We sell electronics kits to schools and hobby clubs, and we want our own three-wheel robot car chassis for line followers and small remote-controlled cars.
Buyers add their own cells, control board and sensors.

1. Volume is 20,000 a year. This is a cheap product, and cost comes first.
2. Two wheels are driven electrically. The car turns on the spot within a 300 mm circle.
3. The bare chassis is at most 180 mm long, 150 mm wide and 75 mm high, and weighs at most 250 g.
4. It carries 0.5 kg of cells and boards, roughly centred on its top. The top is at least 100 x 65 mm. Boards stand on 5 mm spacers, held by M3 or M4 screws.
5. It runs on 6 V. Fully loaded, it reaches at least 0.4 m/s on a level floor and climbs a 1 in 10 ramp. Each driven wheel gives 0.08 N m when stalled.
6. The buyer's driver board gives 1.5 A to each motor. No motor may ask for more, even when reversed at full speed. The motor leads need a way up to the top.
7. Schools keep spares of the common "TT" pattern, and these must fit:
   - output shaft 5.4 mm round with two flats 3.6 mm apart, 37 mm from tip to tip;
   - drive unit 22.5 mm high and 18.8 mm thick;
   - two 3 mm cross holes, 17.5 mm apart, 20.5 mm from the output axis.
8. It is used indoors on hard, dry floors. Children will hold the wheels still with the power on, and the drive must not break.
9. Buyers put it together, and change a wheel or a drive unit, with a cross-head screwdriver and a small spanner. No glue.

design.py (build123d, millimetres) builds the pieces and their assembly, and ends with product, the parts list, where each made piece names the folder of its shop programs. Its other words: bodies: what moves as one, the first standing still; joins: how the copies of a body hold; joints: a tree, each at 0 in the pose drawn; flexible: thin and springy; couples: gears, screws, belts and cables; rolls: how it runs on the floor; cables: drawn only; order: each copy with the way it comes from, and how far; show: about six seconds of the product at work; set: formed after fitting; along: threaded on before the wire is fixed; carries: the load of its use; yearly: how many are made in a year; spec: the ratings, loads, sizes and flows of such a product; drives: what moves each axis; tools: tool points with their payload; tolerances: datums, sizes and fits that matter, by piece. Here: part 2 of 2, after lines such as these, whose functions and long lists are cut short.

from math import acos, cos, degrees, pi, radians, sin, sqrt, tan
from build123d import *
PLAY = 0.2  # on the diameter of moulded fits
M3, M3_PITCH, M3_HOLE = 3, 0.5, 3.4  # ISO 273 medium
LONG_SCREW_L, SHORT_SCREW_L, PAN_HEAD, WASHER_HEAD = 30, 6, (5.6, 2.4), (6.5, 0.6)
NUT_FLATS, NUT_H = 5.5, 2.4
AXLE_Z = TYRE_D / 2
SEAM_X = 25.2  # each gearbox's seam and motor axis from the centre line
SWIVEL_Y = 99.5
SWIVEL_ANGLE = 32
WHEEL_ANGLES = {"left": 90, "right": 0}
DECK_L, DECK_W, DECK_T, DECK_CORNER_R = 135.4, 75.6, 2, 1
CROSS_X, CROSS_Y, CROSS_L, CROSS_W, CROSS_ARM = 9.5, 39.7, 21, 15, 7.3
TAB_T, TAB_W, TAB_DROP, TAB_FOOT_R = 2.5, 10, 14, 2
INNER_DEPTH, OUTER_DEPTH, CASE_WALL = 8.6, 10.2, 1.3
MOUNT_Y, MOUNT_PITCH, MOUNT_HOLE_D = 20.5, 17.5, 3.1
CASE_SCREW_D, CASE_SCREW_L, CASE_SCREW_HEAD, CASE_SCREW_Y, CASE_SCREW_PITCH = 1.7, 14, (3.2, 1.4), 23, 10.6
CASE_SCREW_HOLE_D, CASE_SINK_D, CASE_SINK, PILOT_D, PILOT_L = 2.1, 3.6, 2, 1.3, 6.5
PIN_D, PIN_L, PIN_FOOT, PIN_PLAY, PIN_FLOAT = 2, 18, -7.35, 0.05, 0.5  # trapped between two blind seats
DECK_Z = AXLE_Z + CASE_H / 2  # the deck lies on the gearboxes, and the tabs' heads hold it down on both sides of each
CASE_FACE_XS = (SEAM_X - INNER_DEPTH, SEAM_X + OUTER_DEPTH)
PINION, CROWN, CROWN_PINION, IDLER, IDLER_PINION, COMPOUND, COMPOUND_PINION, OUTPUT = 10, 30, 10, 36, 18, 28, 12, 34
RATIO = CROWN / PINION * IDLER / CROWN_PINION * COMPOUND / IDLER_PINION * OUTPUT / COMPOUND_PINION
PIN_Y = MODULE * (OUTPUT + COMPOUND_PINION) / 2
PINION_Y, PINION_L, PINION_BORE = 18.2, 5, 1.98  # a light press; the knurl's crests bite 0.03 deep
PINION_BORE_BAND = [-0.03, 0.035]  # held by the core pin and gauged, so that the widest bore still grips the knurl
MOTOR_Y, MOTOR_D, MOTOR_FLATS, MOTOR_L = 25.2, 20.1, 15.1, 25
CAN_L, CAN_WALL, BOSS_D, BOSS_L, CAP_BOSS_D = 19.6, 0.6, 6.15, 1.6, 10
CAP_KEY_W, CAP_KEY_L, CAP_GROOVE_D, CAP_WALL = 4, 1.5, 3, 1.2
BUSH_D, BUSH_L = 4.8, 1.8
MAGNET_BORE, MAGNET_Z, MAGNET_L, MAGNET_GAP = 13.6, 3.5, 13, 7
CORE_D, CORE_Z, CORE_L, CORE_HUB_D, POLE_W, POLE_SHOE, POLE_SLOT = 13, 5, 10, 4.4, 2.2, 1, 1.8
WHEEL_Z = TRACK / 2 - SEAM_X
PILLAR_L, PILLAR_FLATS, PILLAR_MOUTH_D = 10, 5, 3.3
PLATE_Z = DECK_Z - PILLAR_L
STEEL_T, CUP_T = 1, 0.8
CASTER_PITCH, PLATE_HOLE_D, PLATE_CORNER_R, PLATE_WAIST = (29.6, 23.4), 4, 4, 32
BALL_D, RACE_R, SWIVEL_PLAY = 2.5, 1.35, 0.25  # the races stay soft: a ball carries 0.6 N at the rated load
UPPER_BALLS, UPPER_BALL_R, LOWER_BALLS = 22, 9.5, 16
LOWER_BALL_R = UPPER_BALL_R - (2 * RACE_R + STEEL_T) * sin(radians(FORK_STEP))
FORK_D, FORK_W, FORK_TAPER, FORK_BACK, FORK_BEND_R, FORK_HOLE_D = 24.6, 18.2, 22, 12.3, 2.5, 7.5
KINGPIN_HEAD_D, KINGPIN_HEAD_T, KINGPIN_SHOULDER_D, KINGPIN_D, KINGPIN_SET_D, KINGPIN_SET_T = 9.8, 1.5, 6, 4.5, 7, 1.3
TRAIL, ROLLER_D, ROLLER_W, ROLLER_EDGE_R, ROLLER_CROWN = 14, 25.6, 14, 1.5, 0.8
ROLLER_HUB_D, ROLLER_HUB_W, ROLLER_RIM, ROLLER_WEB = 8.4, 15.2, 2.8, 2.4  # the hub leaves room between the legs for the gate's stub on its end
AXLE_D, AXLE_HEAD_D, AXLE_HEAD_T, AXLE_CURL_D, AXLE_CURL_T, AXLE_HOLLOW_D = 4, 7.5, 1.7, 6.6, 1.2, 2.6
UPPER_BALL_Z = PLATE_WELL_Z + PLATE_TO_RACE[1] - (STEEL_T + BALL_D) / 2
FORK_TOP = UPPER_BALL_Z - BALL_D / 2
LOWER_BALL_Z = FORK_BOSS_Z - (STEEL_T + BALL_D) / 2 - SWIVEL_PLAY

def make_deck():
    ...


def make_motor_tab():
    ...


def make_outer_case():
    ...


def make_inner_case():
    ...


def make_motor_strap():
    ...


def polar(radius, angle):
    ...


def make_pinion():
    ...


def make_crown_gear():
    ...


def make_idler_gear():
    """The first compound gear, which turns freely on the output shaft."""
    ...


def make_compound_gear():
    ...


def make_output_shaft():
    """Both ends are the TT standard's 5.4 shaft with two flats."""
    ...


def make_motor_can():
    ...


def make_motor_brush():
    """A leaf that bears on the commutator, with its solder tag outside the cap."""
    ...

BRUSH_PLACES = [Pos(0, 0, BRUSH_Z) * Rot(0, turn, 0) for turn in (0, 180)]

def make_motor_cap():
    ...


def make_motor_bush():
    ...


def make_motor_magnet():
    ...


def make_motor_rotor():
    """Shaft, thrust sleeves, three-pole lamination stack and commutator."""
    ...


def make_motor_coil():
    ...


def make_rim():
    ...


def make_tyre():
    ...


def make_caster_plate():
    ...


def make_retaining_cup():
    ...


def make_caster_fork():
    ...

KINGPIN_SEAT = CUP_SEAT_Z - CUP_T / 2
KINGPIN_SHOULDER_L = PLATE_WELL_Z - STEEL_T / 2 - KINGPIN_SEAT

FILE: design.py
def make_centre_rivet():
    """A shoulder rivet as set: the shoulder gives the swivel its play. z = 0 is the face under the head."""
    top = KINGPIN_SHOULDER_L + STEEL_T
    with BuildPart() as rivet:
        with BuildSketch(Plane.XZ) as section:
            Polygon((0, -KINGPIN_HEAD_T), (KINGPIN_HEAD_D / 2, -KINGPIN_HEAD_T), (KINGPIN_HEAD_D / 2, 0), (KINGPIN_SHOULDER_D / 2, 0),
                    (KINGPIN_SHOULDER_D / 2, KINGPIN_SHOULDER_L), (KINGPIN_D / 2, KINGPIN_SHOULDER_L), (KINGPIN_D / 2, top),
                    (KINGPIN_SET_D / 2, top), (KINGPIN_SET_D / 2, top + KINGPIN_SET_T), (0, top + KINGPIN_SET_T), align=None)
            ends = section.vertices().group_by(Axis.Y)
            chamfer(ends[0].sort_by(Axis.X)[-1], 0.4)
            fillet(ends[-1].sort_by(Axis.X)[-1], 0.8)
        revolve(axis=Axis.Z)
    return rivet.part


def make_roller_axle():
    """A half-hollow rivet as set: z = 0 is the face under the head, and the tail is rolled over the far leg."""
    with BuildPart() as axle:
        with BuildSketch(Plane.XZ) as section:
            with BuildLine():
                Polyline((AXLE_HEAD_D / 2, -0.5), (AXLE_HEAD_D / 2, 0), (AXLE_D / 2, 0), (AXLE_D / 2, FORK_W), (AXLE_CURL_D / 2, FORK_W))
                ThreePointArc((AXLE_CURL_D / 2, FORK_W), ((AXLE_CURL_D + AXLE_HOLLOW_D) / 4, FORK_W + AXLE_CURL_T), (AXLE_HOLLOW_D / 2, FORK_W))
                Polyline((AXLE_HOLLOW_D / 2, FORK_W), (AXLE_HOLLOW_D / 2, FORK_W - STEEL_T), (0, FORK_W - STEEL_T), (0, -AXLE_HEAD_T))
                TangentArc((0, -AXLE_HEAD_T), (AXLE_HEAD_D / 2, -0.5), tangent=(1, 0))
            make_face()
        revolve(axis=Axis.Z)
    return axle.part


def make_roller():
    radius, side, bore, lean = ROLLER_D / 2, ROLLER_W / 2, (AXLE_D + 1.5 * PLAY) / 2, 0.3
    with BuildPart() as roller:
        with BuildSketch(Plane.XZ) as section:
            with BuildLine():
                Polyline((bore, 0), (bore + 0.1, ROLLER_HUB_W / 2), (ROLLER_HUB_D / 2 - lean, ROLLER_HUB_W / 2), (ROLLER_HUB_D / 2, ROLLER_WEB / 2),
                         (radius - ROLLER_RIM - lean, ROLLER_WEB / 2), (radius - ROLLER_RIM, side), (radius - ROLLER_CROWN, side))
                mirror(about=Plane.XZ)
                ThreePointArc((radius - ROLLER_CROWN, side), (radius, 0), (radius - ROLLER_CROWN, -side))
            make_face()
            fillet(section.vertices().group_by(Axis.X)[-1], ROLLER_EDGE_R)
            fillet([v for v in section.vertices() if abs(abs(v.Y) - ROLLER_WEB / 2) < 1e-6], 1)
        revolve(axis=Axis.Z)
    return roller.part


# ---------------------------------------------------------------- standard parts

def make_pillar():
    with BuildPart() as pillar:
        with BuildSketch():
            RegularPolygon(PILLAR_FLATS / 2, 6, major_radius=False)
        extrude(amount=PILLAR_L)
        with Locations(Plane.XY.offset(PILLAR_L), Plane.XY.reverse()):
            CounterSinkHole(M3 / 2, PILLAR_MOUTH_D / 2, PILLAR_L, 90)
    return pillar.part


def pan_screw(diameter, length, head, washer=None):
    """A cross-recessed pan head screw; the shank points to -z."""
    head_d, head_h = head
    with BuildPart() as screw:
        Cylinder(diameter / 2, length, align=(Align.CENTER, Align.CENTER, Align.MAX))
        chamfer(screw.edges().sort_by(Axis.Z)[0], diameter / 8)
        Cylinder(head_d / 2, head_h, align=(Align.CENTER, Align.CENTER, Align.MIN))
        fillet(screw.edges().sort_by(Axis.Z)[-1], 0.55 * head_h)
        if washer:
            Cylinder(washer[0] / 2, washer[1], align=(Align.CENTER, Align.CENTER, Align.MIN))
        for plane in (Plane.XZ, Plane.YZ):
            with BuildSketch(plane):
                Polygon((-0.3 * head_d, head_h), (-0.08 * head_d, 0.3 * head_h), (0.08 * head_d, 0.3 * head_h), (0.3 * head_d, head_h), align=None)
            extrude(amount=diameter / 8, both=True, mode=Mode.SUBTRACT)
    return screw.part


def make_motor_screw():
    return pan_screw(M3, LONG_SCREW_L, PAN_HEAD)


def make_caster_screw():
    return make_deck_screw()


def make_deck_screw():
    return pan_screw(M3, SHORT_SCREW_L, (PAN_HEAD[0] - 0.4, PAN_HEAD[1]), WASHER_HEAD)


def make_case_screw():
    return pan_screw(CASE_SCREW_D, CASE_SCREW_L, CASE_SCREW_HEAD)


def make_nut():
    with BuildPart() as nut:
        Cylinder(NUT_FLATS / sqrt(3), NUT_H, align=(Align.CENTER, Align.CENTER, Align.MIN))
        chamfer(nut.edges().filter_by(GeomType.CIRCLE), 0.4)
        with BuildSketch():
            RegularPolygon(NUT_FLATS / 2 - 0.01, 6, major_radius=False)
            Circle(M3 / 2, mode=Mode.SUBTRACT)
        extrude(amount=NUT_H, mode=Mode.INTERSECT)
    return nut.part


def make_gear_pin():
    with BuildPart() as pin:
        Cylinder(PIN_D / 2, PIN_L, align=(Align.CENTER, Align.CENTER, Align.MIN))
        chamfer(pin.edges().filter_by(GeomType.CIRCLE), 0.2)
    return pin.part


def make_ball():
    with BuildPart() as ball:
        Sphere(BALL_D / 2)
    return ball.part


# ---------------------------------------------------------------- places

def meshed(angle, teeth, other, toward):
    """The angle at which a gear of other teeth, lying in the direction toward, meshes with one that stands at angle."""
    return toward + 180 + 180 / other - (angle - toward) * teeth / other


def train_angles(output):
    compound = meshed(output, OUTPUT, COMPOUND_PINION, 90)
    idler = meshed(compound, COMPOUND, IDLER_PINION, -90)
    crown = meshed(idler, IDLER, CROWN_PINION, 90)
    return {"wheel": output, "compound": compound, "idler": idler, "crown": crown, "rotor": 90 + 180 / PINION + (crown - 90) * CROWN / PINION}


SIDES = {"left": -1, "right": 1}
# One gearmotor serves both sides, turned over about its motor's axis
DRIVES = [Location(Plane((way * SEAM_X, 0, AXLE_Z), x_dir=(0, 0, -way), z_dir=(way, 0, 0))) for way in SIDES.values()]
MOTORS = [drive * Pos(0, MOTOR_Y, 0) * Rot(-90, 0, 0) for drive in DRIVES]
ANGLES = [train_angles(WHEEL_ANGLES[side]) for side in SIDES]
ROTORS = [motor * Rot(0, 0, angles["rotor"]) for motor, angles in zip(MOTORS, ANGLES)]
OUTPUTS = [drive * Rot(0, 0, angles["wheel"]) for drive, angles in zip(DRIVES, ANGLES)]
MOUNTS = [drive * Pos(way * MOUNT_PITCH / 2, MOUNT_Y, 0) for drive, down in zip(DRIVES, SIDES.values()) for way in (-down, down)]  # upper, lower
TAB_XS = [way * x - TAB_T / 2 for way in SIDES.values() for x in (CASE_FACE_XS[0] - TAB_T / 2, CASE_FACE_XS[1] + TAB_T / 2)]
CASTER = Pos(0, SWIVEL_Y, 0)
FORK = CASTER * Rot(0, 0, SWIVEL_ANGLE)
ROLLER = FORK * Pos(0, TRAIL, ROLLER_D / 2) * Rot(0, 90, 0)
POSTS = [CASTER * place for place in GridLocations(*CASTER_PITCH, 2, 2).local_locations]
BALLS = [CASTER * Rot(0, 0, 360 * k / count) * Pos(radius, 0, z) for count, radius, z in
         ((UPPER_BALLS, UPPER_BALL_R, UPPER_BALL_Z), (LOWER_BALLS, LOWER_BALL_R, LOWER_BALL_Z)) for k in range(count)]

if __name__ == "__main__":
    tab, outer_case, inner_case, strap, pin = make_motor_tab(), make_outer_case(), make_inner_case(), make_motor_strap(), make_gear_pin()
    pinion, crown, idler, compound, shaft = make_pinion(), make_crown_gear(), make_idler_gear(), make_compound_gear(), make_output_shaft()
    can, cap, bush, magnet = make_motor_can(), make_motor_cap(), make_motor_bush(), make_motor_magnet()
    brush, rotor, coil = make_motor_brush(), make_motor_rotor(), make_motor_coil()
    rim, tyre, pillar, ball, nut = make_rim(), make_tyre(), make_pillar(), make_ball(), make_nut()
    motor_screw, case_screw, caster_screw, deck_screw = make_motor_screw(), make_case_screw(), make_caster_screw(), make_deck_screw()
    assembly = Compound(children=[
        Pos(0, 0, DECK_Z) * make_deck(),  # Deck-1
        *[Location(Plane.YZ.offset(x)) * Pos(MOUNT_Y, AXLE_Z) * tab for x in TAB_XS],  # Motor tab
        *[drive * outer_case for drive in DRIVES],  # Outer case
        *[drive * Rot(0, 180, 0) * inner_case for drive in DRIVES],  # Inner case
        *[drive * Pos(way * CASE_SCREW_PITCH / 2, CASE_SCREW_Y, OUTER_DEPTH - CASE_SINK) * case_screw for drive in DRIVES for way in (-1, 1)],  # Case screw
        *[drive * Pos(0, PIN_Y, PIN_FOOT) * pin for drive in DRIVES],  # Gear pin
        *[drive * Pos(0, PIN_Y, 0) * Rot(0, 0, angles["crown"]) * crown for drive, angles in zip(DRIVES, ANGLES)],  # Crown gear
        *[drive * Rot(0, 0, angles["idler"]) * idler for drive, angles in zip(DRIVES, ANGLES)],  # Idler gear
        *[drive * Pos(0, PIN_Y, 0) * Rot(0, 0, angles["compound"]) * compound for drive, angles in zip(DRIVES, ANGLES)],  # Compound gear
        *[place * shaft for place in OUTPUTS],  # Output shaft
        *[place * Pos(0, 0, PINION_Y - MOTOR_Y) * pinion for place in ROTORS],  # Pinion
        *[motor * can for motor in MOTORS],  # Motor can
        *[motor * cap for motor in MOTORS],  # Motor cap
        *[motor * Pos(0, 0, z) * bush for motor in MOTORS for z in (CAN_WALL - BUSH_L, MOTOR_L - CAP_WALL)],  # Motor bush
        *[motor * Pos(0, 0, MAGNET_Z) * Rot(0, 0, turn) * magnet for motor in MOTORS for turn in (0, 180)],  # Motor magnet
        *[motor * place * brush for motor in MOTORS for place in BRUSH_PLACES],  # Motor brush
        *[place * rotor for place in ROTORS],  # Motor rotor
        *[place * Pos(0, 0, CORE_Z + CORE_L / 2) * Rot(0, 0, turn) * coil for place in ROTORS for turn in (0, 120, 240)],  # Motor coil
        *[drive * strap for drive in DRIVES],  # Motor strap
        *[mount * Pos(0, 0, OUTER_DEPTH + TAB_T) * motor_screw for mount in MOUNTS],  # Motor screw
        *[mount * Pos(0, 0, -INNER_DEPTH - TAB_T - NUT_H) * Rot(0, 0, 30) * nut for mount in MOUNTS],  # Nut
        *[place * Pos(0, 0, WHEEL_Z) * rim for place in OUTPUTS],  # Rim
        *[place * Pos(0, 0, WHEEL_Z) * tyre for place in OUTPUTS],  # Tyre
        CASTER * make_caster_plate(),  # Caster plate-1
        CASTER * make_retaining_cup(),  # Retaining cup-1
        CASTER * Pos(0, 0, KINGPIN_SEAT) * make_centre_rivet(),  # Centre rivet-1
        *[place * ball for place in BALLS],  # Ball
        FORK * make_caster_fork(),  # Caster fork-1
        ROLLER * Pos(0, 0, -FORK_W / 2) * make_roller_axle(),  # Roller axle-1
        ROLLER * make_roller(),  # Roller-1
        *[post * Pos(0, 0, PLATE_Z) * pillar for post in POSTS],  # Pillar
        *[post * Pos(0, 0, PLATE_Z - STEEL_T) * Rot(180, 0, 0) * caster_screw for post in POSTS],  # Caster screw
        *[post * Pos(0, 0, DECK_Z + DECK_T) * deck_screw for post in POSTS],  # Deck screw
    ])


# ---------------------------------------------------------------- one drive's bodies, joints and steps; n is 1 on the left, 2 on the right

UP, DOWN, AFT = [0, 0, 1], [0, 0, -1], [0, 1, 0]


def copies(piece, count, n=1):
    """The nth set of so many copies of a piece."""
    return [f"{piece}-{count * (n - 1) + k + 1}" for k in range(count)]


def drive_bodies(n, side):
    return {
        f"{side} wheel": [f"Output shaft-{n}", f"Rim-{n}", f"Tyre-{n}"],
        f"{side} compound": [f"Compound gear-{n}"],
        f"{side} idler": [f"Idler gear-{n}"],
        f"{side} crown": [f"Crown gear-{n}"],
        f"{side} rotor": [f"Motor rotor-{n}", *copies("Motor coil", 3, n), f"Pinion-{n}"],
    }


def drive_joints(side):
    axes = {"wheel": (0, [1, 0, 0]), "compound": (PIN_Y, [1, 0, 0]), "idler": (0, [1, 0, 0]), "crown": (PIN_Y, [1, 0, 0]), "rotor": (MOTOR_Y, AFT)}
    return [{"name": f"{side} {name}", "type": "hinge", "on": "frame", "moves": f"{side} {name}", "at": [SIDES[side] * SEAM_X, y, AXLE_Z], "axis": axis}
            for name, (y, axis) in axes.items()]


def drive_couples(n, side):
    meshes = [("compound", "wheel", -OUTPUT / COMPOUND_PINION, "Compound gear", "Output shaft"),
              ("idler", "compound", -COMPOUND / IDLER_PINION, "Idler gear", "Compound gear"),
              ("crown", "idler", -IDLER / CROWN_PINION, "Crown gear", "Idler gear"),
              ("rotor", "crown", SIDES[side] * CROWN / PINION, "Pinion", "Crown gear")]
    return [{"follows": f"{side} {fast}", "drive": f"{side} {slow}", "ratio": ratio, "between": [f"{small}-{n}", f"{large}-{n}"]}
            for fast, slow, ratio, small, large in meshes]


def drive_groups(n, side):
    inboard, outboard = [-SIDES[side], 0, 0], [SIDES[side], 0, 0]
    motor = [f"Motor can-{n}", f"Motor cap-{n}", f"Motor rotor-{n}", *copies("Motor coil", 3, n),
             *[copy for piece in ("Motor bush", "Motor magnet", "Motor brush") for copy in copies(piece, 2, n)]]
    return [
        {"group": f"{side} motor", "steps": [{"put": motor}, {"put": [f"Pinion-{n}"], "from": [0, -1, 0], "travel": 10}]},
        {"group": f"{side} gearmotor", "steps": [
            {"put": [f"Outer case-{n}"]},
            *[{"put": [f"{piece}-{n}"], "from": inboard, "travel": 30}
              for piece in ("Gear pin", "Output shaft", "Compound gear", "Idler gear", "Crown gear", "Inner case")],
            {"put": copies("Case screw", 2, n), "from": outboard, "travel": 20},
            {"put": [f"@{side} motor"], "from": AFT, "travel": 25},
            {"put": [f"Motor strap-{n}"], "from": AFT, "travel": 28},
        ]},
        {"group": f"{side} wheel", "steps": [{"put": [f"Rim-{n}"]}, {"put": [f"Tyre-{n}"], "from": outboard, "travel": 30}]},
    ]


def drive_mounting(n, side):
    inboard, outboard = [-SIDES[side], 0, 0], [SIDES[side], 0, 0]
    (inner_tab, outer_tab), (upper_nut, lower_nut), (upper_screw, lower_screw) = (copies(piece, 2, n) for piece in ("Motor tab", "Nut", "Motor screw"))
    return [
        {"put": [inner_tab], "from": UP, "travel": 35},
        {"put": [f"@{side} gearmotor"], "from": DOWN, "travel": 35},
        {"put": [outer_tab], "from": outboard, "travel": 15},
        # An open spanner holds the upper nut from below, in its window, while the screw is driven into it
        {"put": [upper_nut], "from": DOWN, "travel": 30},
        {"put": [upper_screw], "from": outboard, "travel": 40},
        {"put": [lower_screw], "from": outboard, "travel": 40},
        {"put": [lower_nut], "from": inboard, "travel": 8},
    ]


BALL_COPIES = copies("Ball", len(BALLS))
MOTOR_RPM, RUNNING_NM, STALL_NM, RUN = 7200, 0.02, 0.08, 220
PAYLOAD_KG = 0.5
MOTOR = f"130-size brushed DC motor 6 V {MOTOR_RPM} rpm, 0.5 A and 2.8 mN m stalled, knurled shaft"
KRAFT, YELLOW, WHITE, ZINC = "#ad8350 plastic", "#e8cb0a plastic", "#e9e6d8 plastic", "zinc steel"
PILLAR_SCREW = {"bought": f"pan washer head screw M3x{SHORT_SCREW_L}, cross recess", "material": "steel", "finish": ZINC, "grams": 0.7,
                "threads": [{"male": True, "d": M3, "pitch": M3_PITCH, "from": [0, 0, 0], "to": [0, 0, -SHORT_SCREW_L]}]}

product = {
    "name": "Three-wheel robot car chassis",
    "yearly": 20000,
    "pieces": {
        "Deck": {"folder": "deck", "material": "acrylic", "finish": KRAFT},
        "Motor tab": {"folder": "motor_tab", "material": "acrylic", "finish": KRAFT},
        "Outer case": {"folder": "outer_case", "material": "ABS", "finish": YELLOW},
        "Inner case": {"folder": "inner_case", "material": "ABS", "finish": YELLOW},
        "Motor strap": {"folder": "motor_strap", "material": "TPU", "finish": "clear", "flexible": True},
        "Pinion": {"folder": "pinion", "material": "acetal (POM)", "finish": WHITE},
        "Crown gear": {"folder": "crown_gear", "material": "acetal (POM)", "finish": WHITE},
        "Idler gear": {"folder": "idler_gear", "material": "PA6", "finish": WHITE},
        "Compound gear": {"folder": "compound_gear", "material": "acetal (POM)", "finish": WHITE},
        "Output shaft": {"folder": "output_shaft", "material": "acetal (POM)", "finish": WHITE},
        "Rim": {"folder": "rim", "material": "ABS", "finish": YELLOW},
        "Tyre": {"folder": "tyre", "material": "rubber NR", "finish": "black rubber"},
        "Caster plate": {"folder": "caster_plate", "material": "steel DC01", "finish": ZINC},
        "Caster fork": {"folder": "caster_fork", "material": "steel DC01", "finish": ZINC},
        "Retaining cup": {"folder": "retaining_cup", "material": "steel DC01", "finish": ZINC},
        "Centre rivet": {"folder": "centre_rivet", "material": "cold-heading steel C10C", "finish": ZINC, "set": True},
        "Roller axle": {"folder": "roller_axle", "material": "cold-heading steel C10C", "finish": ZINC, "set": True},
        "Roller": {"folder": "roller", "material": "PP", "finish": "#d9d8cf plastic"},
        "Pillar": {"bought": f"brass hexagon spacer M3x{PILLAR_L}, {PILLAR_FLATS} across flats, tapped through", "material": "brass", "finish": "brass",
                   "grams": 1.3, "threads": [{"male": False, "d": M3, "pitch": M3_PITCH, "from": [0, 0, 0], "to": [0, 0, PILLAR_L]}]},
        "Motor can": {"bought": MOTOR, "material": "steel", "finish": ZINC, "grams": 6},
        "Motor cap": {"bought": MOTOR, "material": "PA6", "finish": "black plastic", "grams": 1},
        "Motor bush": {"bought": MOTOR, "material": "sintered bronze", "finish": "bronze", "grams": 0.2},
        "Motor magnet": {"bought": MOTOR, "material": "ferrite", "finish": "dark grey plastic", "grams": 2},
        "Motor brush": {"bought": MOTOR, "material": "phosphor bronze", "finish": "bronze", "grams": 0.05},
        "Motor rotor": {"bought": MOTOR, "material": "steel", "finish": "steel", "grams": 4.7},
        "Motor coil": {"bought": MOTOR, "material": "copper", "finish": "copper", "grams": 0.6},
        "Gear pin": {"bought": f"ISO2338 {PIN_D}x{PIN_L}"},
        "Ball": {"bought": f"BALL {BALL_D}"},
        "Case screw": {"bought": f"TAPPING {CASE_SCREW_D}x{CASE_SCREW_L}"},
        "Motor screw": {"bought": f"ISO7045 M3x{LONG_SCREW_L}"},
        "Caster screw": PILLAR_SCREW,
        "Deck screw": PILLAR_SCREW,
        "Nut": {"bought": "ISO4032 M3"},
    },
    "tolerances": {"Pinion": {"features": [{"at": [PINION_BORE / 2, 0, PINION_L / 2], "size": PINION_BORE_BAND}]}},
    "bodies": {
        "frame": ["Deck-1"],
        **{name: moving for n, side in enumerate(SIDES, 1) for name, moving in drive_bodies(n, side).items()},
        "fork": ["Caster fork-1", "Roller axle-1"],
        "roller": ["Roller-1"],
    },
    "joins": [
        *[join for n in (1, 2) for join in (
            [f"Pinion-{n}", f"Motor rotor-{n}", "press"],
            [f"Inner case-{n}", f"Outer case-{n}", "press"],  # the two pegs in the nose
            [f"Motor strap-{n}", f"Outer case-{n}", "snap"],
            [f"Motor strap-{n}", f"Inner case-{n}", "snap"],
            [f"Rim-{n}", f"Output shaft-{n}", "press"],  # on the socket's ribs, by hand; the flats carry the torque
            [f"Tyre-{n}", f"Rim-{n}", "snap"])],  # stretched over the flanges, and driven by its grip on the barrel
        ["Centre rivet-1", "Caster plate-1", "stake"],
        ["Roller axle-1", "Caster fork-1", "stake"],
    ],
    "joints": [
        *[joint for side in SIDES for joint in drive_joints(side)],
        {"name": "swivel", "type": "hinge", "on": "frame", "moves": "fork", "at": [0, SWIVEL_Y, FORK_TOP], "axis": [0, 0, 1]},
        {"name": "roller", "type": "hinge", "on": "fork", "moves": "roller", "at": list(ROLLER.position),
         "axis": [*polar(1, radians(SWIVEL_ANGLE)), 0]},
    ],
    "couples": [couple for n, side in enumerate(SIDES, 1) for couple in drive_couples(n, side)],
    # Through its gears at 60% efficiency the motor gives the wheel 150 rpm free, 0.02 N m running and 0.08 N m stalled
    "drives": [{"joint": f"{side} wheel", "by": [f"Motor can-{n}", f"Motor rotor-{n}"], "rated": RUNNING_NM, "peak": STALL_NM,
                "speed": MOTOR_RPM * 6 / RATIO, "brake": False} for n, side in enumerate(SIDES, 1)],
    "rolls": {"along": [0, -1, 0], "wheels": [["left wheel", "Tyre-1"], ["right wheel", "Tyre-2"], ["roller", "Roller-1"]]},
    "tools": [{"on": "Deck-1", "at": [0, CROSS_Y, DECK_Z + DECK_T], "payload_kg": PAYLOAD_KG}],
    "carries": [{"on": ["Deck-1"], "newtons": 10 * PAYLOAD_KG}],
    # The chassis is sold bare: it has no cable, cell, board, sensor or switch, and its circuit ends at the motors' four solder tags.
    # The owner's rail is 3 to 6 V, 2 A at most (four AA cells; a switch in the positive lead is the stop).
    # Each motor draws 0.5 A stalled and 1 A when reversed at full speed.
    # Left motor: tags Motor brush-1 and -2, to one 1.5 A channel of the owner's H-bridge, up through the left cross opening.
    # Right motor: tags Motor brush-3 and -4, to the other channel, up through the right cross opening.
    "cables": [],
    "order": [
        *[step for n, side in enumerate(SIDES, 1) for step in drive_groups(n, side)],
        {"group": "caster", "steps": [
            {"put": ["Caster plate-1"]},
            *[{"put": BALL_COPIES[first:UPPER_BALLS:2], "from": DOWN, "travel": 10} for first in (0, 1)],
            {"put": ["Caster fork-1"], "from": DOWN, "travel": 10},
            *[{"put": BALL_COPIES[UPPER_BALLS + first::2], "from": DOWN, "travel": 25} for first in (0, 1)],
            {"put": ["Retaining cup-1"], "from": DOWN, "travel": 25},
            {"put": ["Centre rivet-1"], "from": DOWN, "travel": 30},
            {"put": ["Roller-1"], "from": DOWN, "travel": 25},
            {"put": ["Roller axle-1"], "from": [*polar(-1, radians(SWIVEL_ANGLE)), 0], "travel": 30},
        ]},
        {"put": ["Deck-1"]},
        *[step for n, side in enumerate(SIDES, 1) for step in drive_mounting(n, side)],
        # The deck's holes place the pillars within 0.2, and the plate's wider holes take up 0.5
        {"put": copies("Pillar", 4), "from": DOWN, "travel": 15},
        {"put": copies("Deck screw", 4), "from": UP, "travel": 15},
        {"put": ["@caster"], "from": DOWN, "travel": 30},
        *[{"put": copies("Caster screw", 2, n), "path": [[0, 0, -SHORT_SCREW_L], [15 * way, 0, 0]]} for n, way in enumerate(SIDES.values(), 1)],
        # A finger backs the shaft's inner end while its wheel is pushed on
        *[{"put": [f"@{side} wheel"], "from": [way, 0, 0], "travel": 25} for side, way in SIDES.items()],
    ],
    "show": [
        {"move": {"swivel": -SWIVEL_ANGLE}, "seconds": 0.6},
        {"move": {"roll": RUN}, "seconds": 2},
        {"move": {"swivel": 180 - SWIVEL_ANGLE}, "seconds": 1},
        {"move": {"roll": 0}, "seconds": 2},
        {"move": {"swivel": 0}, "seconds": 0.8},
    ],
    "spec": {"grams": 190, "volts": 6,
             "loads": [{"joint": f"{side} wheel", "newton_metres": STALL_NM} for side in SIDES]},
}
